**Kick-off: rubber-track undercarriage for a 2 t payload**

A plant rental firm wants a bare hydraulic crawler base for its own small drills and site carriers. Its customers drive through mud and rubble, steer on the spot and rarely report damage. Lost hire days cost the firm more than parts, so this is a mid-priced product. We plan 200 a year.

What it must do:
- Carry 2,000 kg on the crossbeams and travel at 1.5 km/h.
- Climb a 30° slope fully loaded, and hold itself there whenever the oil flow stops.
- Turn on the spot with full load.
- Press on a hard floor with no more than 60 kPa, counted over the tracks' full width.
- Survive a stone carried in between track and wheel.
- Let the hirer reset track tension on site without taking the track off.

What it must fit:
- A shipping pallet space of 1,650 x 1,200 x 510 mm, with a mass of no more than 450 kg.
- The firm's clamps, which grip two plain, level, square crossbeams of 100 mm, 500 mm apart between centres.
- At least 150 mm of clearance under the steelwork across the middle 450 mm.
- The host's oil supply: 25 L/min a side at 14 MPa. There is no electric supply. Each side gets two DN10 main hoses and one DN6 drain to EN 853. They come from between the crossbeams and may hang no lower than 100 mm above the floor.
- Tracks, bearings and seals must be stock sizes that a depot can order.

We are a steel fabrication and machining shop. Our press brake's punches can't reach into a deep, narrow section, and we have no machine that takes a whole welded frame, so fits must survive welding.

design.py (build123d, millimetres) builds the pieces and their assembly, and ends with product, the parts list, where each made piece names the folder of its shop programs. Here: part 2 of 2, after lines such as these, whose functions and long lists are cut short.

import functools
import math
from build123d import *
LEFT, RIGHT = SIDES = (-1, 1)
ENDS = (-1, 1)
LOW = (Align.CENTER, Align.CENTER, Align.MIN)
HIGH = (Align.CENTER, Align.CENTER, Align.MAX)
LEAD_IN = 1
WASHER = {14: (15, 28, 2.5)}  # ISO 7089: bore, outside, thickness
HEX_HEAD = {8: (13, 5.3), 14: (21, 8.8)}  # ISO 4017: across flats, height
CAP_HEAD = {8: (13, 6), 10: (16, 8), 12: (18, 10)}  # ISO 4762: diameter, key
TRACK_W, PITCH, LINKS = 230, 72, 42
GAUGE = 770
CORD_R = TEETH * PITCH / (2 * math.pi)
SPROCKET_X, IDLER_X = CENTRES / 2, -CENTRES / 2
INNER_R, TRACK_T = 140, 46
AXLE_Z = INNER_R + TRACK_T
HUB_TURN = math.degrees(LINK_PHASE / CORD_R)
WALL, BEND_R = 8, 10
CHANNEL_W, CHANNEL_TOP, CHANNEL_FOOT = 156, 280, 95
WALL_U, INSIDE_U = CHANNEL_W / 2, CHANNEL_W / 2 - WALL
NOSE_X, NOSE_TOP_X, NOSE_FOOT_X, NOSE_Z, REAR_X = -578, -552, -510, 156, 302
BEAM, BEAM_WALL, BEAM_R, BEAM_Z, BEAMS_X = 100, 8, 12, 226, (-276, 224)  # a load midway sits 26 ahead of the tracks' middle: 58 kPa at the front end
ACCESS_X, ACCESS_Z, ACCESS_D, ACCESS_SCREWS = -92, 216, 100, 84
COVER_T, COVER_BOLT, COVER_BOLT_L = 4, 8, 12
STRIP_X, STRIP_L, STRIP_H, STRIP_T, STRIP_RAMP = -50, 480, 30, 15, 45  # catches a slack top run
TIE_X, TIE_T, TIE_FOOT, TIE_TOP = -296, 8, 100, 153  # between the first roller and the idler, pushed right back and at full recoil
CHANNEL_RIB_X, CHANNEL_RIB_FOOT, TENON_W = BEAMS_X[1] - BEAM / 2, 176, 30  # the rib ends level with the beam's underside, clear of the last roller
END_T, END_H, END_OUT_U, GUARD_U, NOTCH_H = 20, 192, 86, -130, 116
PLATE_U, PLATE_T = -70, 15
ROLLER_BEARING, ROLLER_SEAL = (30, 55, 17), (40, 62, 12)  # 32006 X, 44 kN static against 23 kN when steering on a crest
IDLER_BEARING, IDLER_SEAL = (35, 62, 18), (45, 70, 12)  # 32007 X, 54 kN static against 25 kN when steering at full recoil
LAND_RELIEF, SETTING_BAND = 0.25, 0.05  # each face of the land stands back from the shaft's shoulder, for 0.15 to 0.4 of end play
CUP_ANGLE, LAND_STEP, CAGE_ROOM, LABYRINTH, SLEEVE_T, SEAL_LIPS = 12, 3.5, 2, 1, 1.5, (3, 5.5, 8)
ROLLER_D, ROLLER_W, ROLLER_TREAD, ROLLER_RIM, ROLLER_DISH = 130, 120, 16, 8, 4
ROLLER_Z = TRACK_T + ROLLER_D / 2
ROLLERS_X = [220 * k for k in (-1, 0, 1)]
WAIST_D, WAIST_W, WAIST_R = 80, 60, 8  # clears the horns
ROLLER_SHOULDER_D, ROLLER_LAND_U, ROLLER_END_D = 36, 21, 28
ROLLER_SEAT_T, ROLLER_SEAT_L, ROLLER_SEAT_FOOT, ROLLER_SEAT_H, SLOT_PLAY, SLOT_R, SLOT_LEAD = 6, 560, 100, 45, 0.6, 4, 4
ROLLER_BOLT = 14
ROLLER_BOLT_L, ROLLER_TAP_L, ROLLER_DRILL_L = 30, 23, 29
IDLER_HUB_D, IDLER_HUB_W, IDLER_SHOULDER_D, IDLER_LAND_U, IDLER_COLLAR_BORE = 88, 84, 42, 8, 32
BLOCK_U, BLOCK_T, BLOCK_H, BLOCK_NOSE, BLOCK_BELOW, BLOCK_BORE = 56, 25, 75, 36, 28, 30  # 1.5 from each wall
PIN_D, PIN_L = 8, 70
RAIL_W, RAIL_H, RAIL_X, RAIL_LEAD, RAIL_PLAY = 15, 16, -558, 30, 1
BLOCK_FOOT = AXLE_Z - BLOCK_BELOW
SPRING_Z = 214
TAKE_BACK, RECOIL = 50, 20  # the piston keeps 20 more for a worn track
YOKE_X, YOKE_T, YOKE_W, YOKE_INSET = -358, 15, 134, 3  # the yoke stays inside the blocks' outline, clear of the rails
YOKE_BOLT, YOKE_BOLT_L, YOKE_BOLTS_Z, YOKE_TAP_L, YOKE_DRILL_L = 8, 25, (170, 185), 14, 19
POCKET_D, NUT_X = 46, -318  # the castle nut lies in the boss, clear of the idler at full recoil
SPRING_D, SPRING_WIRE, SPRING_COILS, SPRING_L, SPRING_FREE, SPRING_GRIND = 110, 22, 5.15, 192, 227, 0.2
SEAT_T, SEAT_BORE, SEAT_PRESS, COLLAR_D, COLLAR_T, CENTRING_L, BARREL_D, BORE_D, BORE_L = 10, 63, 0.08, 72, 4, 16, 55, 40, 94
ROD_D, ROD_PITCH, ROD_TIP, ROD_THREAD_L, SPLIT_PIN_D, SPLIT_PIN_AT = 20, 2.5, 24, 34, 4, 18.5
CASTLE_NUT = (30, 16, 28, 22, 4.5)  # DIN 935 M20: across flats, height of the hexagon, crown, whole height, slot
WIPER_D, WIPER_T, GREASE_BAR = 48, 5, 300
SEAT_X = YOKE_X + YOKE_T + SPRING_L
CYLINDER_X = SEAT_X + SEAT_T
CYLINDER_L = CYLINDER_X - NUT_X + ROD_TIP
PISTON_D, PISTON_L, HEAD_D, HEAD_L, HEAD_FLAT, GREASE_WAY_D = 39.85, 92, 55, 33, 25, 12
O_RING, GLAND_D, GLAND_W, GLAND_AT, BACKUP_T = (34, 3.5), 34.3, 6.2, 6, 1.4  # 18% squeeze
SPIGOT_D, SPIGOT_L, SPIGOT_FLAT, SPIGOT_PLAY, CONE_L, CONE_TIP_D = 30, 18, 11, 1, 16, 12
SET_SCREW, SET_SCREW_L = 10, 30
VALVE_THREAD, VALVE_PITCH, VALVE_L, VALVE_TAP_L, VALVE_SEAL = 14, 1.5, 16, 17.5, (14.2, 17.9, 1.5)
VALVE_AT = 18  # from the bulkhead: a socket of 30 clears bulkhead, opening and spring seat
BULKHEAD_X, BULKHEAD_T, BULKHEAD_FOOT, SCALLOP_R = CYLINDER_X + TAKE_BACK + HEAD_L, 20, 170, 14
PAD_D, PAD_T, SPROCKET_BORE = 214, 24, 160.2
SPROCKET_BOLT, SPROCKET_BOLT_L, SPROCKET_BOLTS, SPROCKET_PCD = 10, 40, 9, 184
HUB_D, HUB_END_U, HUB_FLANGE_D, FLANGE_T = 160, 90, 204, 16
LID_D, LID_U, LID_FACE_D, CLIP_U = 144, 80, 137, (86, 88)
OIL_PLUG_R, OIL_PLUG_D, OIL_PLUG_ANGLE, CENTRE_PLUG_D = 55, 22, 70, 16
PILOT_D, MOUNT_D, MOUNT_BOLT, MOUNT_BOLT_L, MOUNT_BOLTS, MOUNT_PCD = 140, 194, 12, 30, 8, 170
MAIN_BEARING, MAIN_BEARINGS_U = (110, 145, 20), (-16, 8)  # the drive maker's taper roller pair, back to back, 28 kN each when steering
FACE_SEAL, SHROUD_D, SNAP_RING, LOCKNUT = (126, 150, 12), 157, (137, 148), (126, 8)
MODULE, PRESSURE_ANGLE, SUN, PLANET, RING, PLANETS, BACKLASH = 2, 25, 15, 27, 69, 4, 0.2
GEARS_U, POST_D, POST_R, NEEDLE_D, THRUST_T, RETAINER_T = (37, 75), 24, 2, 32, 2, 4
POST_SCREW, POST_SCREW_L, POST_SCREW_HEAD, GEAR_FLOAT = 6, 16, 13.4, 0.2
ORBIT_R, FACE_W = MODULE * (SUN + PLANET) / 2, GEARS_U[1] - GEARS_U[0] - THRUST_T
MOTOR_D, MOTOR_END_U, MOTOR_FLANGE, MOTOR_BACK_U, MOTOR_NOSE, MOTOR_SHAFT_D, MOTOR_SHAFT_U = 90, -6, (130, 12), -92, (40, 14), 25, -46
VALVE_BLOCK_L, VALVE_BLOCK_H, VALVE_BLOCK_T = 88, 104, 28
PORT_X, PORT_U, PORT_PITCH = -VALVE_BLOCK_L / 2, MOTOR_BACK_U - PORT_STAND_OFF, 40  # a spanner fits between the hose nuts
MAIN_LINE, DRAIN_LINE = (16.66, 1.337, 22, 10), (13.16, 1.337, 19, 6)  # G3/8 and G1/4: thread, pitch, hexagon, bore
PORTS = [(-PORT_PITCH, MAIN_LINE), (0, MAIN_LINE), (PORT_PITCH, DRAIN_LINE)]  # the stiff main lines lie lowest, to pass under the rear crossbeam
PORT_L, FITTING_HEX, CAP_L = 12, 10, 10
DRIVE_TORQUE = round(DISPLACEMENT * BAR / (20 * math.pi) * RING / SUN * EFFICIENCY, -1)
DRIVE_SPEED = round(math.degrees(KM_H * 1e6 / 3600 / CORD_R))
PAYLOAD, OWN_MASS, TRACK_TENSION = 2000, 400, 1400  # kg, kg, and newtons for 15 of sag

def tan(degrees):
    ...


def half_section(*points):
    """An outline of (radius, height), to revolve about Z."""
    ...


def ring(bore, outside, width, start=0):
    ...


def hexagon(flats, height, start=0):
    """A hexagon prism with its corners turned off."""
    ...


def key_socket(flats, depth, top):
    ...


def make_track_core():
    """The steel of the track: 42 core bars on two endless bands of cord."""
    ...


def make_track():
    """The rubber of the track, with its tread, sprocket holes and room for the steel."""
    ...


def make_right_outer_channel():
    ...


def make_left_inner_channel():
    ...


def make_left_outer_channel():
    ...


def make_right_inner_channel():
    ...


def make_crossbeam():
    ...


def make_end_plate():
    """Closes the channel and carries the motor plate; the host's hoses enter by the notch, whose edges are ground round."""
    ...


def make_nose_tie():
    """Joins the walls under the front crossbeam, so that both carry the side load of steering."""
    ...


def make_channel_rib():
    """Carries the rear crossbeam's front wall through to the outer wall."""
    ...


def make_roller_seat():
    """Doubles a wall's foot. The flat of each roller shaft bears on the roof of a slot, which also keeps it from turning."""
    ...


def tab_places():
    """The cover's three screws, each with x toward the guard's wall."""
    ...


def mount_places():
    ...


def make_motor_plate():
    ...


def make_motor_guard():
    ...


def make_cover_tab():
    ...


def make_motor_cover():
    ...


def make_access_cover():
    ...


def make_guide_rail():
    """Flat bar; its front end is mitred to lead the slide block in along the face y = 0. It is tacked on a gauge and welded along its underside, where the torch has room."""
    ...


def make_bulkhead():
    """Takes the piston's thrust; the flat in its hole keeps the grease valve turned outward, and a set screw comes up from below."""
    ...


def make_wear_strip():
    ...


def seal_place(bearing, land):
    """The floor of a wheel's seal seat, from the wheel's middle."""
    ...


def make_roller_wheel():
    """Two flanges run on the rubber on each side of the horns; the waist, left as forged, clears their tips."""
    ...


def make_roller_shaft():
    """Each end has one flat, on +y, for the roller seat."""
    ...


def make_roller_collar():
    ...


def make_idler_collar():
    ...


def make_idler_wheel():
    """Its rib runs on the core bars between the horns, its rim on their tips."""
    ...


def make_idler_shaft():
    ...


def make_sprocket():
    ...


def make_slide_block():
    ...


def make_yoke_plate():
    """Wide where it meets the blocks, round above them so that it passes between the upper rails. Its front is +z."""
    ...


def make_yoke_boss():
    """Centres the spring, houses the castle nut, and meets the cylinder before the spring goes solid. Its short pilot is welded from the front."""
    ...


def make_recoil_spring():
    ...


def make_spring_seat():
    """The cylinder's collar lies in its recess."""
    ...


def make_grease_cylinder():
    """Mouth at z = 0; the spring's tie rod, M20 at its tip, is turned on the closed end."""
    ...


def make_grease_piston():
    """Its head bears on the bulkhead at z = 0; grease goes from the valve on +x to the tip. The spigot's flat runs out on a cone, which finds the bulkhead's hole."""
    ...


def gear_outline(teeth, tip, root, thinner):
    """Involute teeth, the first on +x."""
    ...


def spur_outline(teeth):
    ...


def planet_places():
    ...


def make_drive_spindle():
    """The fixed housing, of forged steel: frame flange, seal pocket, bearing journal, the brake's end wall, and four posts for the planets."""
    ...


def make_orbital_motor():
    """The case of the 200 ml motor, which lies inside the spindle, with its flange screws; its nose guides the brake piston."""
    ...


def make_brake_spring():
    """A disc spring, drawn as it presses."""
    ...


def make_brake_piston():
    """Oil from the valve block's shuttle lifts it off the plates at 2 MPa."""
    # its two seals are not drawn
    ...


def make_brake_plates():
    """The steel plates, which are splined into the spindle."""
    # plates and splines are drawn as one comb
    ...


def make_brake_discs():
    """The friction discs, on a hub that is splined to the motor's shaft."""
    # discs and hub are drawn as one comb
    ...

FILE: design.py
def make_counterbalance_valve():
    """The port block, with the brake's shuttle valve inside: three ports in front, a crossover relief valve above and below, four screws."""
    relief, socket = hexagon(19, 10), key_socket(6, 4, 0)
    with BuildPart() as block:
        with BuildSketch(Plane.XY.offset(MOTOR_BACK_U)):
            RectangleRounded(VALVE_BLOCK_L, VALVE_BLOCK_H, 2)
        extrude(amount=-VALVE_BLOCK_T)
        with Locations(*[Pos(0, e * VALVE_BLOCK_H / 2, PORT_U) * Rot(-90 * e, 0, 0) for e in ENDS]):
            add(relief)
        with Locations(Pos(0, 0, MOTOR_BACK_U - VALVE_BLOCK_T - 4) * Rot(180, 0, 0)):
            with GridLocations(40, 48, 2, 2):
                Cylinder(6.5, 4, align=HIGH)
                add(socket, mode=Mode.SUBTRACT)
        for y, (thread, *_) in PORTS:
            with Locations(Pos(PORT_X, y, PORT_U) * Rot(0, -90, 0)):
                Cylinder(thread / 2, PORT_L + 3, align=HIGH, mode=Mode.SUBTRACT)
    return block.part


def make_right_counterbalance_valve():
    """The right drive lies turned over; its block is of the other hand, so that its drain is on top too."""
    return mirror(make_counterbalance_valve(), Plane.XZ)


def make_sun_shaft():
    """The motor's output shaft, with the sun gear on its end."""
    teeth = spur_outline(SUN)
    with BuildPart() as sun:
        with Locations((0, 0, MOTOR_SHAFT_U)):
            Cylinder(MOTOR_SHAFT_D / 2, GEARS_U[0] + THRUST_T - MOTOR_SHAFT_U, align=LOW)
        extrude(Pos(0, 0, GEARS_U[0] + THRUST_T) * teeth, FACE_W, dir=(0, 0, 1))
        with Locations((0, 0, GEARS_U[1])):
            Cylinder(CENTRE_PLUG_D / 2 - 2, LID_U - GEARS_U[1] - GEAR_FLOAT, align=LOW)
    return sun.part


def make_planet():
    teeth = spur_outline(PLANET)
    with BuildPart() as planet:
        extrude(teeth, FACE_W - GEAR_FLOAT, dir=(0, 0, 1))
        Hole(NEEDLE_D / 2)
    return planet.part


def make_planet_bearing():
    return ring(POST_D + 0.04, NEEDLE_D, FACE_W - GEAR_FLOAT)


def make_thrust_washer():
    """Its countersunk bore clears the post's root."""
    with BuildPart() as washer:
        revolve(half_section((POST_D / 2 + POST_R, 0), (NEEDLE_D / 2 + 4, 0), (NEEDLE_D / 2 + 4, THRUST_T - 0.1), (POST_D / 2 + 0.05, THRUST_T - 0.1)), Axis.Z)
    return washer.part


def make_planet_retainer():
    """The plate that is screwed to the four posts."""
    posts = planet_places()
    with BuildPart() as plate:
        add(ring(MODULE * SUN + 10, 2 * ORBIT_R + NEEDLE_D + 6, RETAINER_T))
        with Locations(*[Pos(0, 0, RETAINER_T) * place for place in posts]):
            CounterSinkHole(POST_SCREW / 2, POST_SCREW_HEAD / 2, counter_sink_angle=90)
    return plate.part


def make_retainer_screw():
    r, head = POST_SCREW / 2, POST_SCREW_HEAD / 2
    socket = key_socket(4, 2.5, 0)
    with BuildPart() as screw:
        revolve(half_section((0, 0), (head, 0), (r, r - head), (r, -POST_SCREW_L), (0, -POST_SCREW_L)), Axis.Z)
        add(socket, mode=Mode.SUBTRACT)
    return screw.part


def make_drive_hub():
    """The red drum: sprocket flange, seal pocket, the seat of both cups with a groove between them, ring gear, and the cover's seat."""
    flange, seat, drum, lid, groove = -PAD_T / 2, MAIN_BEARING[1] / 2, HUB_D / 2, LID_D / 2, SNAP_RING[1] / 2
    back, pocket = flange - FLANGE_T, flange - FLANGE_T - 0.5 + FACE_SEAL[2]
    land, floor, room = (MAIN_BEARINGS_U[0] + MAIN_BEARING[2], MAIN_BEARINGS_U[1]), MAIN_BEARINGS_U[1] + MAIN_BEARING[2] + 1, MODULE * (RING / 2 - 1) - 0.5
    gaps = gear_outline(RING, MODULE * (RING / 2 + 1.25), MODULE * (RING / 2 - 1), -BACKLASH)
    with BuildPart() as hub:
        revolve(half_section(
            (FACE_SEAL[1] / 2, back), (HUB_FLANGE_D / 2, back), (HUB_FLANGE_D / 2, flange), (drum, flange), (drum, HUB_END_U - 2 * LEAD_IN), (drum - 2 * LEAD_IN, HUB_END_U),
            (lid, HUB_END_U), (lid, CLIP_U[1]), (lid + 2, CLIP_U[1]), (lid + 2, CLIP_U[0]), (lid, CLIP_U[0]), (lid, LID_U), (room, LID_U), (room, floor), (seat, floor),
            (seat, land[1]), (groove, land[1]), (groove, land[0]), (seat, land[0]), (seat, pocket), (FACE_SEAL[1] / 2, pocket),
        ), Axis.Z)
        extrude(Pos(0, 0, GEARS_U[0] - 1) * gaps, LID_U - GEARS_U[0] + 1, dir=(0, 0, 1), mode=Mode.SUBTRACT)
        with PolarLocations(SPROCKET_PCD / 2, SPROCKET_BOLTS):
            Hole(SPROCKET_BOLT / 2)
    return hub.part


def make_snap_ring():
    """Both main cups bear on it."""
    return make_retaining_ring(SNAP_RING[1], SNAP_RING[0], MAIN_BEARINGS_U[1] - MAIN_BEARINGS_U[0] - MAIN_BEARING[2])


def make_hub_cover():
    top = HUB_END_U - LEAD_IN
    with BuildPart() as cover:
        revolve(half_section((0, LID_U), (LID_D / 2, LID_U), (LID_D / 2, CLIP_U[0]), (LID_FACE_D / 2, CLIP_U[0]), (LID_FACE_D / 2, top), (0, top)), Axis.Z)
        with Locations((0, 0, top)):
            CounterBoreHole(CENTRE_PLUG_D / 2 - 3, CENTRE_PLUG_D / 2 + 1, 3)
            with PolarLocations(OIL_PLUG_R, 2):
                CounterBoreHole(OIL_PLUG_D / 2 - 3, OIL_PLUG_D / 2 + 2, 3)
    return cover.part


def make_hub_plug(head):
    socket = key_socket(head // 3, 4, 0)
    with BuildPart() as plug:
        Cylinder(head / 2, 3, align=HIGH)
        Cylinder(head / 2 - 3, HUB_END_U - LEAD_IN - LID_U, align=HIGH)
        add(socket, mode=Mode.SUBTRACT)
    return plug.part


def make_cover_clip():
    return make_retaining_ring(LID_D + 4, LID_FACE_D + 5, CLIP_U[1] - CLIP_U[0])


def make_face_seal():
    return ring(*FACE_SEAL)


def make_locknut():
    with BuildPart() as nut:
        add(ring(MAIN_BEARING[0], *LOCKNUT))
        with PolarLocations(LOCKNUT[0] / 2, 4):
            Box(7, 10, LOCKNUT[1], align=LOW, mode=Mode.SUBTRACT)
    return nut.part


# ---------------------------------------------------------------- standard parts


def raceway(bore, outside, width):
    """A taper bearing's outer raceway: its radii at the cup's back, z = 0, and at its front."""
    small = bore / 2 + 0.27 * (outside - bore)
    return small, small + width * tan(CUP_ANGLE)


def make_inner_ring(bore, outside, width):
    """The cone with its rollers."""
    small, large = (r - 0.04 for r in raceway(bore, outside, width))
    with BuildPart() as cone:
        revolve(half_section((bore / 2, 0), (small, 0), (large, width), (bore / 2, width)), Axis.Z)
    return cone.part


def make_outer_ring(bore, outside, width):
    small, large = raceway(bore, outside, width)
    with BuildPart() as cup:
        revolve(half_section((small, 0), (outside / 2, 0), (outside / 2, width), (large, width)), Axis.Z)
    return cup.part


def make_seal_sleeve(bore, outside, width):
    """The inner half of a cassette seal: a hard sleeve, and a flange toward the mud."""
    with BuildPart() as sleeve:
        add(ring(bore, bore + 2 * SLEEVE_T, width))
        add(ring(bore, outside - 2 * (SLEEVE_T + LABYRINTH), SLEEVE_T, width - SLEEVE_T))
    return sleeve.part


def make_seal_case(bore, outside, width):
    """The outer half of a cassette seal: three lips run on the sleeve, and one on its flange."""
    # lips and rim are drawn as fitted, without their squeeze
    r, rim, flange = bore / 2 + SLEEVE_T, outside / 2, width - SLEEVE_T
    root, back = r + 2 * SLEEVE_T, flange - SLEEVE_T
    lips = [p for z in SEAL_LIPS for p in ((root, z - 1), (r, z - 0.5), (r, z), (root, z + 0.5))]
    face_lip = [(root, back), (root + 1, flange), (root + 2, flange), (root + 2, back)]
    with BuildPart() as case:
        revolve(half_section((rim, width), (rim, 0), (root, 0), *lips, *face_lip, (rim - SLEEVE_T, back), (rim - SLEEVE_T, width)), Axis.Z)
    return case.part


def make_retaining_ring(groove, inside, thickness):
    with BuildPart() as clip:
        add(ring(inside, groove, thickness))
        Box(groove, 8, thickness, align=(Align.MIN, Align.CENTER, Align.MIN), mode=Mode.SUBTRACT)
    return clip.part


def make_lip_seal(bore, outside, width):
    """Open side at z = 0."""
    # lip and rim are drawn as fitted, without their squeeze
    r, rim = bore / 2, outside / 2
    wall = min(2, (rim - r) / 4)
    with BuildPart() as seal:
        revolve(half_section((rim, 0), (rim, width), (r + wall / 2, width), (r, width / 2), (r, 1), (r + wall, 1), (r + wall, width - wall), (rim - wall, width - wall), (rim - wall, 0)), Axis.Z)
    return seal.part


def make_o_ring():
    with BuildPart() as seal:
        Torus((O_RING[0] + O_RING[1]) / 2, O_RING[1] / 2)
    return seal.part


def make_backup_ring():
    with BuildPart() as backup:
        add(ring(GLAND_D, BORE_D - 0.04, BACKUP_T))
        Box(BORE_D, 0.6, BACKUP_T, align=(Align.MIN, Align.CENTER, Align.MIN), mode=Mode.SUBTRACT)
    return backup.part


def make_hex_bolt(size, length):
    head = hexagon(*HEX_HEAD[size])
    with BuildPart() as bolt:
        Cylinder(size / 2, length, align=HIGH)
        chamfer(bolt.edges().sort_by(Axis.Z)[0], 0.6)
        add(head)
    return bolt.part


def make_cap_screw(size, length):
    head, key = CAP_HEAD[size]
    socket = key_socket(key, 0.55 * size, size)
    with BuildPart() as screw:
        Cylinder(size / 2, length, align=HIGH)
        Cylinder(head / 2, size, align=LOW)
        chamfer([screw.edges().sort_by(Axis.Z)[k] for k in (0, -1)], 0.6)
        add(socket, mode=Mode.SUBTRACT)
    return screw.part


def make_set_screw():
    socket = key_socket(SET_SCREW / 2, 4, 0)
    with BuildPart() as screw:
        Cylinder(SET_SCREW / 2, SET_SCREW_L, align=HIGH)
        chamfer(screw.edges().sort_by(Axis.Z)[0], 0.6)
        add(socket, mode=Mode.SUBTRACT)
    return screw.part


def make_castle_nut():
    flats, height, crown, top, slot = CASTLE_NUT
    body = hexagon(flats, height)
    with BuildPart() as nut:
        add(body)
        Cylinder(crown / 2, top, align=LOW)
        Hole(ROD_D / 2)
        with Locations((0, 0, height)):
            with PolarLocations(0, 3, 0, 180):
                Box(flats, slot, top, align=LOW, mode=Mode.SUBTRACT)
    return nut.part


def make_split_pin():
    """ISO 1234 4 x 36, eye at the top, its legs spread beyond the nut."""
    with BuildPart() as pin:
        Cylinder(1.85, 30, align=HIGH)
        with Locations(*[Pos(0, e * 0.9, -29.5) * Rot(45 * e, 0, 0) for e in ENDS]):
            Box(3, 1.6, 6.5, align=HIGH)
        with Locations(Pos(0, 0, 2) * Rot(0, 90, 0)):
            Cylinder(3.7, 3.6)
            Hole(1.8)
    return pin.part


def make_spring_pin():
    with BuildPart() as pin:
        add(ring(PIN_D - 3, PIN_D, PIN_L, -PIN_L / 2))
        Box(PIN_D, 1, PIN_L, align=(Align.MIN, Align.CENTER, Align.CENTER), mode=Mode.SUBTRACT)
    return pin.part


def make_grease_valve():
    """A check valve M14 x 1.5 with a DIN 71412 nipple; slackened, it lets the grease out."""
    body = hexagon(19, 24)
    with BuildPart() as valve:
        add(body)
        Cylinder(VALVE_THREAD / 2, VALVE_L, align=HIGH)
        revolve(half_section((0, 24), (5, 24), (5, 28), (2.5, 30), (2.5, 33), (3.25, 35), (2.2, 38), (0, 38)), Axis.Z)
        Hole(1)
    return valve.part


def make_coupling(line):
    """A straight adapter: its stud, to ISO 1179, points to -z; its nose, with the 60 degree cone of ISO 8434-6, takes the hose's swivel nut."""
    thread, _, flats, bore = line
    body = hexagon(flats, FITTING_HEX)
    with BuildPart() as coupling:
        add(body)
        Cylinder(thread / 2, PORT_L, align=HIGH)
        Cylinder(thread / 2, FITTING_HEX + PORT_L, align=LOW)
        with Locations((0, 0, FITTING_HEX + PORT_L)):
            CounterSinkHole(bore / 2, thread / 2 - 1.5, counter_sink_angle=60)
    return coupling.part


def make_dust_cap(line):
    with BuildPart() as cap:
        Cylinder(line[0] / 2 + 2, CAP_L + 2, align=LOW)
        Cylinder(line[0] / 2, CAP_L, align=LOW, mode=Mode.SUBTRACT)
    return cap.part


# ---------------------------------------------------------------- places


def point(side, x, u, z):
    return x, side * (GAUGE / 2 + u), z


def outward(side, x, u, z, way=1):
    """x to the rear, z outward (inward if way is -1); the right side is the left one turned over."""
    return Location(Plane(point(side, x, u, z), x_dir=(1, 0, 0), z_dir=(0, side * way, 0)))


def upright(side, x, u, z):
    """x to the rear, y up."""
    return Location(Plane(point(side, x, u, z), x_dir=(1, 0, 0), z_dir=(0, -1, 0)))


def crosswise(side, x, u, z):
    """x outward, y up."""
    return Location(Plane(point(side, x, u, z), x_dir=(0, side, 0), z_dir=(side, 0, 0)))


def lengthwise(side, x, u, z, way=-1):
    """x outward, z to the front (to the rear if way is 1)."""
    return Location(Plane(point(side, x, u, z), x_dir=(0, side, 0), z_dir=(way, 0, 0)))


def on_drive(side, u=0, turn=0):
    return outward(side, SPROCKET_X, u, AXLE_Z) * Rot(0, 0, turn)


def on_spring(side, x, way=-1):
    return lengthwise(side, x, 0, SPRING_Z, way)


def on_rollers(u, way=1):
    """Both ends of all six rollers."""
    return [outward(s, x, e * u, ROLLER_Z, e * way) for s in SIDES for x in ROLLERS_X for e in ENDS]


def on_idlers(u):
    return [outward(s, IDLER_X, e * u, AXLE_Z, e) for s in SIDES for e in ENDS]


def on_planets(u, hub_turn=0):
    """Each planet, in mesh with the ring gear."""
    return [
        on_drive(s, u) * place * Rot(0, 0, (s * hub_turn - 360 * k / PLANETS) * RING / PLANET) for s in SIDES for k, place in enumerate(planet_places())
    ]


def on_main_bearings():
    """The cups' backs face each other."""
    return [place for s in SIDES for place in (on_drive(s, MAIN_BEARINGS_U[0] + MAIN_BEARING[2]) * Rot(180, 0, 0), on_drive(s, MAIN_BEARINGS_U[1]))]


def on_lines(line, ahead=0):
    return [lengthwise(s, SPROCKET_X + PORT_X - ahead, PORT_U, AXLE_Z + y) for s in SIDES for y, kind in PORTS if kind == line]


if __name__ == "__main__":
    track, track_core = make_track(), make_track_core()
    crossbeam, end_plate, motor_plate, motor_guard = make_crossbeam(), make_end_plate(), make_motor_plate(), make_motor_guard()
    cover_tab, guide_rail, bulkhead, wear_strip = make_cover_tab(), make_guide_rail(), make_bulkhead(), make_wear_strip()
    nose_tie, channel_rib, roller_seat = make_nose_tie(), make_channel_rib(), make_roller_seat()
    motor_cover, access_cover, cover_bolt = make_motor_cover(), make_access_cover(), make_hex_bolt(COVER_BOLT, COVER_BOLT_L)
    roller_wheel, roller_shaft, idler_wheel, idler_shaft, sprocket = make_roller_wheel(), make_roller_shaft(), make_idler_wheel(), make_idler_shaft(), make_sprocket()
    slide_block, yoke_plate, yoke_boss, spring, spring_seat = make_slide_block(), make_yoke_plate(), make_yoke_boss(), make_recoil_spring(), make_spring_seat()
    cylinder, piston, roller_collar, idler_collar = make_grease_cylinder(), make_grease_piston(), make_roller_collar(), make_idler_collar()
    roller_inner, roller_outer = make_inner_ring(*ROLLER_BEARING), make_outer_ring(*ROLLER_BEARING)
    idler_inner, idler_outer = make_inner_ring(*IDLER_BEARING), make_outer_ring(*IDLER_BEARING)
    main_inner, main_outer = make_inner_ring(*MAIN_BEARING), make_outer_ring(*MAIN_BEARING)
    roller_seal, roller_sleeve = make_seal_case(*ROLLER_SEAL), make_seal_sleeve(*ROLLER_SEAL)
    idler_seal, idler_sleeve = make_seal_case(*IDLER_SEAL), make_seal_sleeve(*IDLER_SEAL)
    roller_bolt, roller_washer = make_hex_bolt(ROLLER_BOLT, ROLLER_BOLT_L), ring(*WASHER[ROLLER_BOLT])
    sprocket_screw, mount_screw = make_cap_screw(SPROCKET_BOLT, SPROCKET_BOLT_L), make_cap_screw(MOUNT_BOLT, MOUNT_BOLT_L)
    yoke_screw, spring_pin = make_cap_screw(YOKE_BOLT, YOKE_BOLT_L), make_spring_pin()
    castle_nut, split_pin, set_screw, valve_seal = make_castle_nut(), make_split_pin(), make_set_screw(), ring(*VALVE_SEAL)
    o_ring, backup_ring, wiper, grease_valve = make_o_ring(), make_backup_ring(), make_lip_seal(PISTON_D, WIPER_D, WIPER_T), make_grease_valve()
    spindle, motor, valve_block, sun, planet = make_drive_spindle(), make_orbital_motor(), make_counterbalance_valve(), make_sun_shaft(), make_planet()
    needles, thrust_washer, retainer, locknut, face_seal = make_planet_bearing(), make_thrust_washer(), make_planet_retainer(), make_locknut(), make_face_seal()
    hub, hub_cover, cover_clip, hub_plug, centre_plug = make_drive_hub(), make_hub_cover(), make_cover_clip(), make_hub_plug(OIL_PLUG_D), make_hub_plug(CENTRE_PLUG_D)
    brake_spring, brake_piston, brake_plates, brake_discs = make_brake_spring(), make_brake_piston(), make_brake_plates(), make_brake_discs()
    retainer_screw, snap_ring = make_retainer_screw(), make_snap_ring()
    main_coupling, drain_coupling, main_cap, drain_cap = make_coupling(MAIN_LINE), make_coupling(DRAIN_LINE), make_dust_cap(MAIN_LINE), make_dust_cap(DRAIN_LINE)

    seal_u, gland_x = -PAD_T / 2 - FLANGE_T - 0.5, BULKHEAD_X - HEAD_L - PISTON_L + GLAND_AT + GLAND_W
    roller_seal_u, idler_seal_u, cap_at = seal_place(ROLLER_BEARING, ROLLER_LAND_U), seal_place(IDLER_BEARING, IDLER_LAND_U), FITTING_HEX + PORT_L - CAP_L
    rails = [(BLOCK_FOOT - RAIL_PLAY, 0), (BLOCK_FOOT + BLOCK_H + RAIL_PLAY, 180)]
    sprocket_bolts = PolarLocations(SPROCKET_PCD / 2, SPROCKET_BOLTS).local_locations

    assembly = Compound(children=[
        Location(point(LEFT, 0, 0, 0)) * make_left_outer_channel(),  # Left outer channel-1
        Location(point(LEFT, 0, 0, 0)) * make_left_inner_channel(),  # Left inner channel-1
        Location(point(RIGHT, 0, 0, 0)) * make_right_outer_channel(),  # Right outer channel-1
        Location(point(RIGHT, 0, 0, 0)) * make_right_inner_channel(),  # Right inner channel-1
        *[Location((x, 0, BEAM_Z), (90, 0, 0)) * crossbeam for x in BEAMS_X],  # Crossbeam
        *[crosswise(s, REAR_X + END_T / 2, 0, AXLE_Z) * end_plate for s in SIDES],  # End plate
        *[on_drive(s, PLATE_U) * motor_plate for s in SIDES],  # Motor plate
        *[on_drive(s, GUARD_U) * motor_guard for s in SIDES],  # Motor guard
        *[on_drive(s, GUARD_U + COVER_T) * p * cover_tab for s in SIDES for p in tab_places()],  # Cover tab
        *[upright(s, RAIL_X, e * (INSIDE_U - RAIL_W / 2), z) * Rot(over, 0, 0) * guide_rail for s in SIDES for e in ENDS for z, over in rails],  # Guide rail
        *[crosswise(s, BULKHEAD_X + BULKHEAD_T / 2, 0, SPRING_Z) * bulkhead for s in SIDES],  # Bulkhead
        *[crosswise(s, CHANNEL_RIB_X + WALL / 2, 0, SPRING_Z) * channel_rib for s in SIDES],  # Channel rib
        *[crosswise(s, TIE_X + TIE_T / 2, 0, TIE_FOOT) * nose_tie for s in SIDES],  # Nose tie
        *[upright(s, 0, e * (INSIDE_U - ROLLER_SEAT_T / 2), ROLLER_Z) * roller_seat for s in SIDES for e in ENDS],  # Roller seat

        *[upright(s, STRIP_X, 0, CHANNEL_TOP) * wear_strip for s in SIDES],  # Wear strip
        *[on_drive(s, GUARD_U) * motor_cover for s in SIDES],  # Motor cover
        *[on_drive(s, GUARD_U) * p * Rot(180, 0, 0) * cover_bolt for s in SIDES for p in tab_places()],  # Motor cover bolt
        *[outward(s, ACCESS_X, WALL_U, ACCESS_Z) * access_cover for s in SIDES],  # Access cover
        *[outward(s, ACCESS_X + e * ACCESS_SCREWS / 2, WALL_U + COVER_T, ACCESS_Z) * cover_bolt for s in SIDES for e in ENDS],  # Access cover bolt
        *[upright(s, 0, 0, AXLE_Z) * track for s in SIDES],  # Track
        *[upright(s, 0, 0, AXLE_Z) * track_core for s in SIDES],  # Track core
        *[outward(s, x, 0, ROLLER_Z) * roller_wheel for s in SIDES for x in ROLLERS_X],  # Roller wheel
        *[upright(s, x, 0, ROLLER_Z) * roller_shaft for s in SIDES for x in ROLLERS_X],  # Roller shaft
        *[p * roller_inner for p in on_rollers(ROLLER_LAND_U)],  # Roller bearing inner
        *[p * roller_outer for p in on_rollers(ROLLER_LAND_U - LAND_RELIEF)],  # Roller bearing outer
        *[p * roller_seal for p in on_rollers(roller_seal_u)],  # Roller seal
        *[p * roller_sleeve for p in on_rollers(roller_seal_u)],  # Roller seal sleeve
        *[p * roller_collar for p in on_rollers(ROLLER_LAND_U + ROLLER_BEARING[2])],  # Roller collar
        *[p * roller_washer for p in on_rollers(WALL_U)],  # Roller washer
        *[p * roller_bolt for p in on_rollers(WALL_U + WASHER[ROLLER_BOLT][2])],  # Roller bolt
        *[outward(s, IDLER_X, 0, AXLE_Z) * idler_wheel for s in SIDES],  # Idler wheel
        *[outward(s, IDLER_X, 0, AXLE_Z) * idler_shaft for s in SIDES],  # Idler shaft
        *[p * idler_inner for p in on_idlers(IDLER_LAND_U)],  # Idler bearing inner
        *[p * idler_outer for p in on_idlers(IDLER_LAND_U - LAND_RELIEF)],  # Idler bearing outer
        *[p * idler_seal for p in on_idlers(idler_seal_u)],  # Idler seal
        *[p * idler_sleeve for p in on_idlers(idler_seal_u)],  # Idler seal sleeve
        *[p * idler_collar for p in on_idlers(IDLER_LAND_U + IDLER_BEARING[2])],  # Idler collar
        *[upright(s, IDLER_X, e * BLOCK_U, AXLE_Z) * slide_block for s in SIDES for e in ENDS],  # Slide block
        *[Location(point(s, IDLER_X, e * BLOCK_U, BLOCK_FOOT + BLOCK_H / 2)) * spring_pin for s in SIDES for e in ENDS],  # Spring pin
        *[crosswise(s, YOKE_X + YOKE_T / 2, 0, SPRING_Z) * Rot(0, 180 if s == RIGHT else 0, 0) * yoke_plate for s in SIDES],  # Yoke plate
        *[on_spring(s, YOKE_X + YOKE_T, 1) * yoke_boss for s in SIDES],  # Yoke boss
        *[lengthwise(s, YOKE_X + YOKE_T, e * BLOCK_U, z, 1) * yoke_screw for s in SIDES for e in ENDS for z in YOKE_BOLTS_Z],  # Yoke screw
        *[on_spring(s, SEAT_X + SPRING_GRIND) * spring for s in SIDES],  # Recoil spring
        *[on_spring(s, CYLINDER_X) * spring_seat for s in SIDES],  # Spring seat
        *[on_spring(s, CYLINDER_X) * cylinder for s in SIDES],  # Grease cylinder
        *[on_spring(s, CYLINDER_X - WIPER_T, 1) * wiper for s in SIDES],  # Wiper
        *[on_spring(s, NUT_X) * castle_nut for s in SIDES],  # Castle nut
        *[outward(s, NUT_X - SPLIT_PIN_AT, CASTLE_NUT[2] / 2 + 1, SPRING_Z) * split_pin for s in SIDES],  # Split pin
        *[on_spring(s, BULKHEAD_X) * piston for s in SIDES],  # Grease piston
        *[on_spring(s, gland_x) * backup_ring for s in SIDES],  # Backup ring
        *[on_spring(s, gland_x - BACKUP_T - O_RING[1] / 2) * o_ring for s in SIDES],  # Piston O-ring
        *[outward(s, BULKHEAD_X - VALVE_AT, HEAD_FLAT, SPRING_Z) * valve_seal for s in SIDES],  # Valve seal
        *[outward(s, BULKHEAD_X - VALVE_AT, HEAD_FLAT + VALVE_SEAL[2], SPRING_Z) * grease_valve for s in SIDES],  # Grease valve
        *[Location(point(s, BULKHEAD_X + BULKHEAD_T / 2, 0, SPRING_Z - SPIGOT_D / 2 - SET_SCREW_L), (180, 0, 0)) * set_screw for s in SIDES],  # Piston screw
        *[on_drive(s) * spindle for s in SIDES],  # Drive spindle
        *[on_drive(s) * motor for s in SIDES],  # Orbital motor
        on_drive(LEFT) * valve_block,  # Counterbalance valve-1
        on_drive(RIGHT) * make_right_counterbalance_valve(),  # Right counterbalance valve-1
        *[on_drive(s, MOTOR_END_U) * brake_spring for s in SIDES],  # Brake spring
        *[on_drive(s) * brake_piston for s in SIDES],  # Brake piston
        *[on_drive(s) * brake_plates for s in SIDES],  # Brake plates
        *[on_drive(s) * brake_discs for s in SIDES],  # Brake discs
        *[on_drive(s, 0, -s * HUB_TURN * RING / SUN) * sun for s in SIDES],  # Sun shaft
        *[p * planet for p in on_planets(GEARS_U[0] + THRUST_T, HUB_TURN)],  # Planet
        *[p * needles for p in on_planets(GEARS_U[0] + THRUST_T)],  # Planet bearing
        *[p * thrust_washer for p in on_planets(GEARS_U[0])],  # Thrust washer
        *[on_drive(s, GEARS_U[1]) * retainer for s in SIDES],  # Planet retainer
        *[p * retainer_screw for p in on_planets(GEARS_U[1] + RETAINER_T)],  # Retainer screw
        *[p * main_inner for p in on_main_bearings()],  # Main bearing inner
        *[p * main_outer for p in on_main_bearings()],  # Main bearing outer
        *[on_drive(s, MAIN_BEARINGS_U[0] + MAIN_BEARING[2]) * snap_ring for s in SIDES],  # Snap ring
        *[on_drive(s, MAIN_BEARINGS_U[1] + MAIN_BEARING[2]) * locknut for s in SIDES],  # Bearing locknut
        *[on_drive(s, seal_u - FACE_SEAL[2]) * face_seal for s in SIDES],  # Fixed face seal
        *[on_drive(s, seal_u) * face_seal for s in SIDES],  # Turning face seal
        *[on_drive(s, 0, s * HUB_TURN) * hub for s in SIDES],  # Drive hub
        *[on_drive(s, 0, OIL_PLUG_ANGLE) * hub_cover for s in SIDES],  # Hub cover
        *[on_drive(s, CLIP_U[0]) * cover_clip for s in SIDES],  # Cover clip
        *[on_drive(s, HUB_END_U - LEAD_IN, OIL_PLUG_ANGLE) * Pos(e * OIL_PLUG_R, 0) * hub_plug for s in SIDES for e in ENDS],  # Hub oil plug
        *[on_drive(s, HUB_END_U - LEAD_IN) * centre_plug for s in SIDES],  # Thrust plug
        *[on_drive(s, PLATE_U) * p * Rot(180, 0, 0) * mount_screw for s in SIDES for p in mount_places()],  # Drive screw
        *[on_drive(s, 0, s * HUB_TURN) * sprocket for s in SIDES],  # Sprocket
        *[on_drive(s, PAD_T / 2, s * HUB_TURN) * p * sprocket_screw for s in SIDES for p in sprocket_bolts],  # Sprocket screw
        *[p * main_coupling for p in on_lines(MAIN_LINE)],  # Main coupling
        *[p * drain_coupling for p in on_lines(DRAIN_LINE)],  # Drain coupling
        *[p * main_cap for p in on_lines(MAIN_LINE, cap_at)],  # Main dust cap
        *[p * drain_cap for p in on_lines(DRAIN_LINE, cap_at)],  # Drain dust cap
    ])

    # ------------------------------------------------------------ product

    GREY, BLACK, RED, DARK_STEEL = "#535b60 paint", "black paint", "#c23a1a paint", "blackened steel"
    S235, S355, C45, ALLOY, CASE_STEEL = "mild steel S235", "structural steel S355", "steel C45", "alloy steel 42CrMo4", "case-hardening steel 16MnCr5"
    TRACK = f"rubber track belt {TRACK_W} x {PITCH} x {LINKS} with forged core bars and steel cord"
    DRIVE = "hydraulic travel drive: orbital motor 200 ml 14 MPa, planetary reducer 4.6 to 1, counterbalance valve, spring-applied parking brake 1750 N m"

    def made(name, material, finish):
        return {name: {"folder": name.lower().replace(" ", "_"), "material": material, "finish": finish}}

    def of_drive(grams, finish="steel", material="steel", **more):
        return {"bought": DRIVE, "grams": grams, "finish": finish, "material": material, **more}

    def thread(male, d, pitch, start, end):
        return {"male": male, "d": d, "pitch": pitch, "from": list(start), "to": list(end)}

    def flange_threads(places, d, pitch, start):
        return [thread(False, d, pitch, (p.position.X, p.position.Y, start), (p.position.X, p.position.Y, start + FLANGE_T)) for p in places]

    def port_threads(side):
        return [thread(False, *line[:2], (PORT_X, -side * y, PORT_U), (PORT_X + PORT_L + 3, -side * y, PORT_U)) for y, line in PORTS]

    def line_parts(name, size, line, grams):
        d, pitch = line[:2]
        ends = [thread(True, d, pitch, (0, 0, 0), (0, 0, -PORT_L)), thread(True, d, pitch, (0, 0, FITTING_HEX + PORT_L), (0, 0, FITTING_HEX))]
        return {
            f"{name} coupling": {"bought": f"straight hydraulic adapter {size} male to male with captive seal ring, 33 MPa", "grams": grams, "material": "steel", "finish": "zinc steel", "threads": ends},
            f"{name} dust cap": {"bought": f"threaded dust cap {size}", "grams": 2, "material": "HDPE", "finish": "black plastic", "threads": [thread(False, d, pitch, (0, 0, 0), (0, 0, CAP_L))]},
        }

    def wheel_parts(kind, number, bearing, seal, grams):
        rollers = {"bought": f"taper roller bearing {number}, " + " x ".join(map(str, bearing)) + ", class 6X", "material": "steel", "finish": "steel"}
        cassette = "cassette mud seal with four lips and a hardened sleeve, " + " x ".join(map(str, seal))
        return {
            f"{kind} bearing inner": {**rollers, "grams": grams[0]}, f"{kind} bearing outer": {**rollers, "grams": grams[1]},
            f"{kind} seal": {"bought": cassette, "material": "rubber NBR", "finish": "black rubber", "grams": grams[2]},
            f"{kind} seal sleeve": {"bought": cassette, "material": "stainless steel 420", "finish": "steel", "grams": grams[3]},
        }

    def setting_lengths(kind, bearing, shoulder_d, land):
        """The wheel's land and the shaft's shoulder set the end play: each is held from one of its faces to the other."""
        bore, outside, width = bearing
        faces = {"wheel": (outside / 2, (outside - LAND_STEP) / 2, land - LAND_RELIEF), "shaft": (bore / 2, (bore + shoulder_d) / 4, land)}
        return {
            f"{kind} {name}": {"datums": [[r, 0, z], [seat, 0, z + width / 2]], "features": [{"at": [r, 0, -z], "place": SETTING_BAND}]} for name, (seat, r, z) in faces.items()
        }

    pieces = {
        **made("Left outer channel", S355, GREY), **made("Left inner channel", S355, GREY),
        **made("Right outer channel", S355, GREY), **made("Right inner channel", S355, GREY), **made("Crossbeam", S355, GREY),
        **made("End plate", S355, GREY), **made("Motor plate", S355, GREY), **made("Motor guard", S235, GREY),
        **made("Cover tab", S235, GREY), **made("Guide rail", S355, GREY),
        **made("Bulkhead", S355, GREY), **made("Channel rib", S355, GREY), **made("Nose tie", S355, GREY), **made("Roller seat", S355, GREY),
        **made("Wear strip", S355, GREY), **made("Motor cover", S235, GREY), **made("Access cover", S235, GREY),
        **made("Roller wheel", ALLOY, BLACK), **made("Roller shaft", C45, DARK_STEEL), **made("Roller collar", C45, DARK_STEEL),
        **made("Idler wheel", ALLOY, BLACK), **made("Idler shaft", C45, DARK_STEEL), **made("Idler collar", C45, DARK_STEEL), **made("Sprocket", ALLOY, BLACK),
        **made("Slide block", C45, DARK_STEEL), **made("Yoke plate", S355, BLACK), **made("Yoke boss", S355, BLACK),
        **made("Recoil spring", "spring steel", BLACK), **made("Spring seat", S355, BLACK),
        **made("Grease cylinder", C45, BLACK), **made("Grease piston", C45, "chrome"),
        "Track": {"bought": TRACK, "material": "rubber NR", "finish": "#34312e rubber", "grams": 19500},
        "Track core": {"bought": TRACK, "material": "steel", "finish": "#2a2a2a paint", "grams": 33000},
        "Motor cover bolt": {"bought": f"ISO4017 M{COVER_BOLT}x{COVER_BOLT_L}", "finish": DARK_STEEL},
        "Access cover bolt": {"bought": f"ISO4017 M{COVER_BOLT}x{COVER_BOLT_L}", "finish": DARK_STEEL},
        "Roller bolt": {"bought": f"ISO4017 M{ROLLER_BOLT}x{ROLLER_BOLT_L}", "finish": DARK_STEEL},
        "Roller washer": {"bought": "ISO7089 M14", "finish": DARK_STEEL},
        **wheel_parts("Roller", "32006 X", ROLLER_BEARING, ROLLER_SEAL, (115, 55, 30, 30)), **wheel_parts("Idler", "32007 X", IDLER_BEARING, IDLER_SEAL, (150, 75, 40, 40)),
        "Spring pin": {"bought": f"spring pin ISO 8752 {PIN_D} x {PIN_L}", "material": "spring steel", "finish": DARK_STEEL, "grams": 16},
        "Yoke screw": {"bought": f"ISO4762 M{YOKE_BOLT}x{YOKE_BOLT_L}", "finish": DARK_STEEL},
        "Wiper": {"bought": "wiper seal 40 x 48 x 5", "material": "rubber NBR", "finish": "black rubber", "grams": 4},
        "Castle nut": {"bought": "castle nut DIN 935 M20", "material": "steel", "finish": "zinc steel", "grams": 75, "threads": [thread(False, ROD_D, ROD_PITCH, (0, 0, 0), (0, 0, CASTLE_NUT[3]))]},
        "Split pin": {"bought": "split pin ISO 1234 4 x 36", "material": "steel", "finish": "zinc steel", "grams": 4, "set": True},
        "Backup ring": {"bought": "cut backup ring for O-ring 34 x 3.5", "material": "PTFE", "finish": "white plastic", "grams": 1, "flexible": True},
        "Piston O-ring": {"bought": "ORING 34x3.5", "material": "rubber NBR"},
        "Grease valve": {"bought": "track adjuster grease check valve M14 x 1.5 with nipple", "material": "steel", "finish": "zinc steel", "grams": 70,
                         "threads": [thread(True, VALVE_THREAD, VALVE_PITCH, (0, 0, 0), (0, 0, -VALVE_L))]},
        "Valve seal": {"bought": "sealing ring DIN 7603 A 14 x 18 x 1.5", "material": "copper", "finish": "copper", "grams": 1},
        "Piston screw": {"bought": f"ISO4026 M{SET_SCREW}x{SET_SCREW_L}"},
        "Drive spindle": of_drive(7300, RED, CASE_STEEL, threads=flange_threads(mount_places(), MOUNT_BOLT, 1.75, PLATE_U + PLATE_T)),
        "Orbital motor": of_drive(4700, RED, "cast iron"),
        "Counterbalance valve": of_drive(1900, RED, threads=port_threads(LEFT)),
        "Right counterbalance valve": of_drive(1900, RED, threads=port_threads(RIGHT)),
        "Brake spring": of_drive(105, DARK_STEEL, "spring steel"), "Brake piston": of_drive(415), "Brake plates": of_drive(280), "Brake discs": of_drive(370, "bronze"),
        "Sun shaft": of_drive(520, material=CASE_STEEL), "Planet": of_drive(400, material=CASE_STEEL), "Planet bearing": of_drive(80), "Thrust washer": of_drive(12, "bronze", "bronze"),
        "Planet retainer": of_drive(320), "Retainer screw": of_drive(4, DARK_STEEL),
        "Main bearing inner": of_drive(550), "Main bearing outer": of_drive(330), "Snap ring": of_drive(75, DARK_STEEL), "Bearing locknut": of_drive(180, DARK_STEEL),
        "Fixed face seal": of_drive(280, DARK_STEEL), "Turning face seal": of_drive(280, DARK_STEEL),
        "Drive hub": of_drive(5350, RED, ALLOY, threads=flange_threads(sprocket_bolts, SPROCKET_BOLT, 1.5, -PAD_T / 2 - FLANGE_T)),
        "Hub cover": of_drive(1050, RED), "Cover clip": of_drive(20, DARK_STEEL), "Hub oil plug": of_drive(17, RED), "Thrust plug": of_drive(8, RED),
        "Drive screw": {"bought": f"ISO4762 M{MOUNT_BOLT}x{MOUNT_BOLT_L}", "finish": DARK_STEEL},
        "Sprocket screw": {"bought": f"ISO4762 M{SPROCKET_BOLT}x{SPROCKET_BOLT_L}", "finish": DARK_STEEL},
        **line_parts("Main", "G3/8", MAIN_LINE, 50), **line_parts("Drain", "G1/4", DRAIN_LINE, 40),
    }
    pieces["Grease cylinder"]["threads"] = [thread(True, ROD_D, ROD_PITCH, (0, 0, CYLINDER_L), (0, 0, CYLINDER_L - ROD_THREAD_L))]

    def some(name, group, count):
        """The names of a piece's copies in one side or roller (0, 1, ...), which has count of them."""
        return [f"{name}-{group * count + k + 1}" for k in range(count)]

    def put(copies, way, travel, **more):
        return {"put": [copies] if isinstance(copies, str) else copies, "from": list(way), "travel": travel, **more}

    UP, DOWN, FRONT, REAR, ACROSS = (0, 0, 1), (0, 0, -1), (-1, 0, 0), (1, 0, 0), [0, -1, 0]
    bodies, joins, joints, stops, couples, springs, drives = {"frame": []}, [], [], [], [], [], []
    welding, fitting = [], []

    def wheel_on_shaft(kind, n, side):
        """Joins of a roller or idler, and its steps: one bearing, the shaft, the other bearing, then seals and collars."""
        wheel, shaft = f"{kind} wheel-{n + 1}", f"{kind} shaft-{n + 1}"
        cones, cups, seals, sleeves, collars = (some(f"{kind} {name}", n, 2) for name in ("bearing inner", "bearing outer", "seal", "seal sleeve", "collar"))
        ways = [(0, e * side, 0) for e in ENDS]
        joins.extend([[c, shaft, "press"] for c in cones + collars] + [[c, wheel, "press"] for c in cups + seals] + [[*pair, "press"] for pair in zip(sleeves, collars)])
        first, second = (put([cone, cup], way, 65) for cone, cup, way in zip(cones, cups, ways))
        steps = [{"put": [wheel]}, first, put(shaft, ways[1], 135), second]
        for seal, sleeve, collar, way in zip(seals, sleeves, collars, ways):
            steps += [put([seal, sleeve], way, 50), put(collar, way, 50)]
        return [wheel, *cups, *seals], [shaft, *cones, *sleeves, *collars], steps

    for n, (side, hand) in enumerate(zip(SIDES, ("left", "right"))):
        def one(name):
            return f"{name}-{n + 1}"

        OUT, IN = (0, side, 0), (0, -side, 0)
        inner, outer = (f"{hand.title()} {half} channel-1" for half in ("inner", "outer"))
        guide_rails, seats, tabs, blocks = some("Guide rail", n, 4), some("Roller seat", n, 2), some("Cover tab", n, 3), some("Slide block", n, 2)

        # side frame: MAG welds in a jig; rails and roller seats go on while the halves are still open, and three plates space the halves
        on_inner, on_outer, spacers = [*guide_rails[:2], seats[0]], [*guide_rails[2:], seats[1]], [one("Nose tie"), one("Bulkhead"), one("Channel rib")]
        across = [*spacers, one("Wear strip"), one("End plate")]
        joins += [[c, inner, "weld"] for c in (outer, *on_inner, *across, "Crossbeam-1", "Crossbeam-2")] + [[c, outer, "weld"] for c in (*on_outer, *across)]
        joins += [[rail, one("Nose tie"), "weld"] for rail in guide_rails[::2]]
        joins += [[one("Motor plate"), one("End plate"), "weld"], [one("Motor guard"), one("Motor plate"), "weld"], [one("Motor guard"), one("End plate"), "weld"]]
        joins += [[c, one("Motor guard"), "weld"] for c in tabs]
        welding.append({"group": f"{hand} side frame", "steps": [
            {"put": [inner]}, put(on_inner, OUT, 80), put(spacers, OUT, 80),
            {"group": f"{hand} outer half", "steps": [{"put": [outer]}, put(on_outer, IN, 80)]}, put(f"@{hand} outer half", OUT, 80),
            put(one("Wear strip"), UP, 20), put(one("End plate"), REAR, 20),
            put(one("Motor plate"), REAR, 20), put(one("Motor guard"), IN, 100), put(tabs, IN, 20),
        ]})

        # idler, yoke and tensioner: built on the bench with the valve's flat outward, slid into the nose, and locked from below
        turning, fixed, idler_steps = wheel_on_shaft("Idler", n, side)
        pins, yoke_screws = some("Spring pin", n, 2), some("Yoke screw", n, 4)
        bodies[f"{hand} idler"] = turning
        bodies[f"{hand} yoke"] = [*fixed, *blocks, *pins, one("Yoke plate"), one("Yoke boss"), *yoke_screws]
        bodies[f"{hand} cylinder"] = [one(c) for c in ("Grease cylinder", "Spring seat", "Wiper", "Castle nut", "Split pin")]
        joins += [[one("Yoke boss"), one("Yoke plate"), "weld"], *([one(c), one("Grease cylinder"), "press"] for c in ("Spring seat", "Wiper"))]
        joins += [[pin, c, "press"] for pin, block in zip(pins, blocks) for c in (block, one("Idler shaft"))]
        # The slide runs 20 further forward as the track wears; its range ends at the new track that is drawn
        joints += [
            {"name": f"{hand} tension", "type": "slide", "on": "frame", "moves": f"{hand} cylinder", "at": point(side, CYLINDER_X, 0, SPRING_Z), "axis": FRONT,
             "range": [-TAKE_BACK, 0], "holds_by": "load"},
            {"name": f"{hand} recoil", "type": "slide", "on": f"{hand} cylinder", "moves": f"{hand} yoke", "at": point(side, YOKE_X, 0, SPRING_Z), "axis": REAR, "range": [0, RECOIL]},
            {"name": f"{hand} idler", "type": "hinge", "on": f"{hand} yoke", "moves": f"{hand} idler", "at": point(side, IDLER_X, 0, AXLE_Z), "axis": ACROSS},
        ]
        stops += [
            {"joint": f"{hand} tension", "at": -TAKE_BACK, "between": [one("Grease cylinder"), one("Grease piston")]},
            {"joint": f"{hand} tension", "at": 0, "between": [one("Idler wheel"), one("Track core")]},
            {"joint": f"{hand} recoil", "at": 0, "between": [one("Yoke boss"), one("Castle nut")]},
            {"joint": f"{hand} recoil", "at": RECOIL, "between": [one("Yoke boss"), one("Grease cylinder")]},
        ]
        springs.append({"copy": one("Recoil spring"), "from": [f"{hand} cylinder", point(side, SEAT_X, 0, SPRING_Z)], "to": [f"{hand} yoke", point(side, YOKE_X + YOKE_T, 0, SPRING_Z)]})
        # a press holds the yoke against the cylinder while nut and split pin go on
        pressed_home = {one(c): [RECOIL, 0, 0] for c in ("Yoke plate", "Yoke boss")}
        fitting += [{"group": f"{hand} idler unit", "steps": [
            *idler_steps, put(blocks[0], IN, 40), put(blocks[1], OUT, 40), put(pins, UP, 65),
            {"group": f"{hand} spring unit", "steps": [
                {"put": [one("Grease cylinder")]}, put(one("Wiper"), REAR, 15), put(one("Spring seat"), FRONT, CYLINDER_L), put(one("Recoil spring"), FRONT, CYLINDER_L),
                {"group": f"{hand} yoke weldment", "steps": [{"put": [one("Yoke plate")]}, put(one("Yoke boss"), REAR, 30)]}, put(f"@{hand} yoke weldment", FRONT, 100),
                put(one("Castle nut"), FRONT, 45, aside=pressed_home), put(one("Split pin"), OUT, 90, aside=pressed_home),
                {"group": f"{hand} piston", "steps": [{"put": [one("Grease piston")]}, put(one("Backup ring"), FRONT, 20), put(one("Piston O-ring"), FRONT, 20)]}, put(f"@{hand} piston", REAR, 60),
            ]},
            put(f"@{hand} spring unit", REAR, 40), put(yoke_screws, REAR, 30),
        ]}, put(f"@{hand} idler unit", FRONT, 570), put(one("Piston screw"), DOWN, 110)]

        # bottom rollers: pushed up into their seats, flats first, and bolted
        for k, x in enumerate(ROLLERS_X):
            index, roller = n * len(ROLLERS_X) + k, f"{hand} roller {k + 1}"
            bodies[roller], _, steps = wheel_on_shaft("Roller", index, side)
            joints.append({"name": roller, "type": "hinge", "on": "frame", "moves": roller, "at": point(side, x, 0, ROLLER_Z), "axis": ACROSS})
            # a roller turns 2.47 times for each turn of the idler
            couples.append({"follows": roller, "drive": f"{hand} idler", "between": [f"Roller wheel-{index + 1}", one("Idler wheel")], "belt": one("Track")})
            fitting += [{"group": roller, "steps": steps}, put(f"@{roller}", DOWN, 110)]
            for washer, bolt, way in zip(some("Roller washer", index, 2), some("Roller bolt", index, 2), (IN, OUT)):
                fitting += [put(washer, way, 10), put(bolt, way, 35)]

        # travel drive and sprocket
        planets, needle_bearings, sprocket_screws = some("Planet", n, PLANETS), some("Planet bearing", n, PLANETS), some("Sprocket screw", n, SPROCKET_BOLTS)
        valve = "Counterbalance valve-1" if side == LEFT else "Right counterbalance valve-1"
        case = [*map(one, ("Drive spindle", "Orbital motor", "Brake spring", "Brake piston", "Brake plates", "Planet retainer", "Bearing locknut", "Fixed face seal")), valve]
        case += [*some("Main bearing inner", n, 2), *some("Thrust washer", n, PLANETS), *some("Retainer screw", n, PLANETS)]
        drum = [*map(one, ("Drive hub", "Hub cover", "Cover clip", "Thrust plug", "Turning face seal", "Snap ring")), *some("Main bearing outer", n, 2), *some("Hub oil plug", n, 2)]
        rotor = [one("Sun shaft"), one("Brake discs")]
        bodies[f"{hand} sprocket"], bodies[f"{hand} motor"] = [one("Sprocket"), *sprocket_screws, *drum], rotor
        joints.append({"name": f"{hand} sprocket", "type": "hinge", "on": "frame", "moves": f"{hand} sprocket", "at": point(side, SPROCKET_X, 0, AXLE_Z), "axis": ACROSS})
        for k, place in enumerate(on_planets(sum(GEARS_U) / 2)[n * PLANETS:][:PLANETS]):
            name = f"{hand} planet {k + 1}"
            bodies[name] = [planets[k], needle_bearings[k]]
            joints.append({"name": name, "type": "hinge", "on": "frame", "moves": name, "at": list(place.position), "axis": ACROSS})
            couples.append({"follows": name, "drive": f"{hand} sprocket", "ratio": RING / PLANET, "between": [planets[k], one("Drive hub")]})
        joints.append({"name": f"{hand} motor", "type": "hinge", "on": "frame", "moves": f"{hand} motor", "at": point(side, SPROCKET_X, MOTOR_END_U / 2, AXLE_Z), "axis": ACROSS})
        couples += [
            {"follows": f"{hand} motor", "drive": f"{hand} planet 1", "ratio": -PLANET / SUN, "between": [one("Sun shaft"), planets[0]]},
            {"follows": f"{hand} idler", "drive": f"{hand} sprocket", "between": [one("Idler wheel"), one("Sprocket")], "belt": one("Track core")},
        ]
        drives.append({"joint": f"{hand} sprocket", "by": [one("Orbital motor"), one("Sun shaft")], "rated": DRIVE_TORQUE, "peak": DRIVE_TORQUE, "speed": DRIVE_SPEED, "brake": True})
        fitting += [
            put([*case, *drum, *rotor, *planets, *needle_bearings], OUT, 220), put(some("Drive screw", n, MOUNT_BOLTS), IN, 95),
            put(one("Sprocket"), OUT, 110), put(sprocket_screws, OUT, 45),
        ]

        # the couplings are screwed into the valve block and capped
        for part in ("coupling", "dust cap"):
            fitting.append({"put": [*some(f"Main {part}", n, 2), one(f"Drain {part}")], "path": [[-PORT_L - 3, 0, 0], [0, -side * 70, 0]]})

        # the track is levered over sprocket and idler with the idler pushed back, then pumped taut
        fitting += [
            {"put": [one("Track"), one("Track core")], "in_place": "wound"}, put(one("Valve seal"), OUT, 70), put(one("Grease valve"), OUT, 70),
            put(one("Access cover"), OUT, 10), put(some("Access cover bolt", n, 2), OUT, 15), put(one("Motor cover"), IN, 10), put(some("Motor cover bolt", n, 3), IN, 15),
        ]

    def travel(left, right, seconds):
        """Both tracks to so many mm forward of the start."""
        return {"move": {"roll": (left + right) / 2, "left sprocket": round(math.degrees(left / CORD_R)), "right sprocket": round(math.degrees(right / CORD_R))}, "seconds": seconds}

    stall_load = round(2 * (1000 * DRIVE_TORQUE / CORD_R + TRACK_TENSION), -2)  # on the idler, in reverse
    spring_rate = 81500 * SPRING_WIRE**4 / (8 * (SPRING_D - SPRING_WIRE) ** 3 * SPRING_COILS)
    recoil_load = round(spring_rate * (SPRING_FREE - SPRING_L + RECOIL), -2)  # a stone in the track has pushed the idler to its stop
    roller_load = round((PAYLOAD + OWN_MASS) * 9.81 / 2, -2)  # one roller on a crest
    skid_load = round(0.7 * roller_load, -2)  # sideways on that roller when steering, and half of it on an idler

    product = {
        "name": "Rubber-track undercarriage, 2 t",
        "yearly": 200,
        "part_of": "crawler machine",
        "pieces": pieces,
        "bodies": bodies,
        "joins": joins,
        "joints": joints,
        "stops": stops,
        "couples": couples,
        "springs": springs,
        "drives": drives,
        "tolerances": {**setting_lengths("Roller", ROLLER_BEARING, ROLLER_SHOULDER_D, ROLLER_LAND_U), **setting_lengths("Idler", IDLER_BEARING, IDLER_SHOULDER_D, IDLER_LAND_U)},
        "rolls": {"along": FRONT, "wheels": []},  # it runs on its tracks
        "tools": [{"on": "Crossbeam-1", "at": [sum(BEAMS_X) / 2, 0, BEAM_Z + BEAM / 2], "payload_kg": PAYLOAD}],
        "carries": [{"on": ["Crossbeam-1", "Crossbeam-2"], "newtons": round(PAYLOAD * 9.81)}],
        # The only supply is oil from the host machine: 14 MPa and 25 L/min a side, through one spring-centred spool each.
        # Each motor has lines A and B (G3/8, DN10) and a case drain (G1/4, DN6), which end at the capped couplings on its valve block.
        # The host's hoses (EN 853: mains 2SN at R130, drain 1SN at R100) take straight swivel ends, leave by the end plate's notch,
        # run forward under the rear crossbeam, and turn inboard between the crossbeams.
        # A shuttle valve in the block lifts the brake with the oil that drives. A centred spool or the host's stop button cuts the flow:
        # the counterbalance valves stop both motors, and the spring brakes then hold them. Nothing is electric.
        "cables": [],
        # All screws go in with thread locker; those of the drives and sprockets are of class 10.9.
        "order": [welding[0], {"put": ["@left side frame"]}, put(["Crossbeam-1", "Crossbeam-2"], (0, RIGHT, 0), 20), welding[1], put("@right side frame", (0, RIGHT, 0), 20), *fitting],
        "show": [travel(1008, 1008, 2.5), travel(504, 1512, 1.5), travel(0, 0, 3)],
        "spec": {
            "grams": 1000 * OWN_MASS, "size": [1380, 1000, 372],
            "loads": [
                *({"joint": drive["joint"], "newton_metres": DRIVE_TORQUE} for drive in drives), *({"in": c, "bar": GREASE_BAR} for c in some("Grease cylinder", 0, 2)),
                {"on": "Idler wheel-1", "newtons": stall_load, "way": REAR, "at": point(LEFT, IDLER_X - INNER_R, 0, AXLE_Z)},
                {"on": "Idler wheel-2", "newtons": recoil_load, "way": REAR, "at": point(RIGHT, IDLER_X - INNER_R, 0, AXLE_Z)},
                {"on": "Idler wheel-1", "newtons": skid_load / 2, "way": ACROSS, "at": point(LEFT, IDLER_X, 0, TRACK_T)},
                {"on": "Roller wheel-1", "newtons": skid_load, "way": ACROSS, "at": point(LEFT, ROLLERS_X[0], ROLLER_W / 2 - ROLLER_TREAD, TRACK_T)},
                {"on": "Roller wheel-2", "newtons": roller_load, "way": UP, "at": point(LEFT, ROLLERS_X[1], 0, ROLLER_Z - WAIST_D / 2)},
            ],
        },
    }
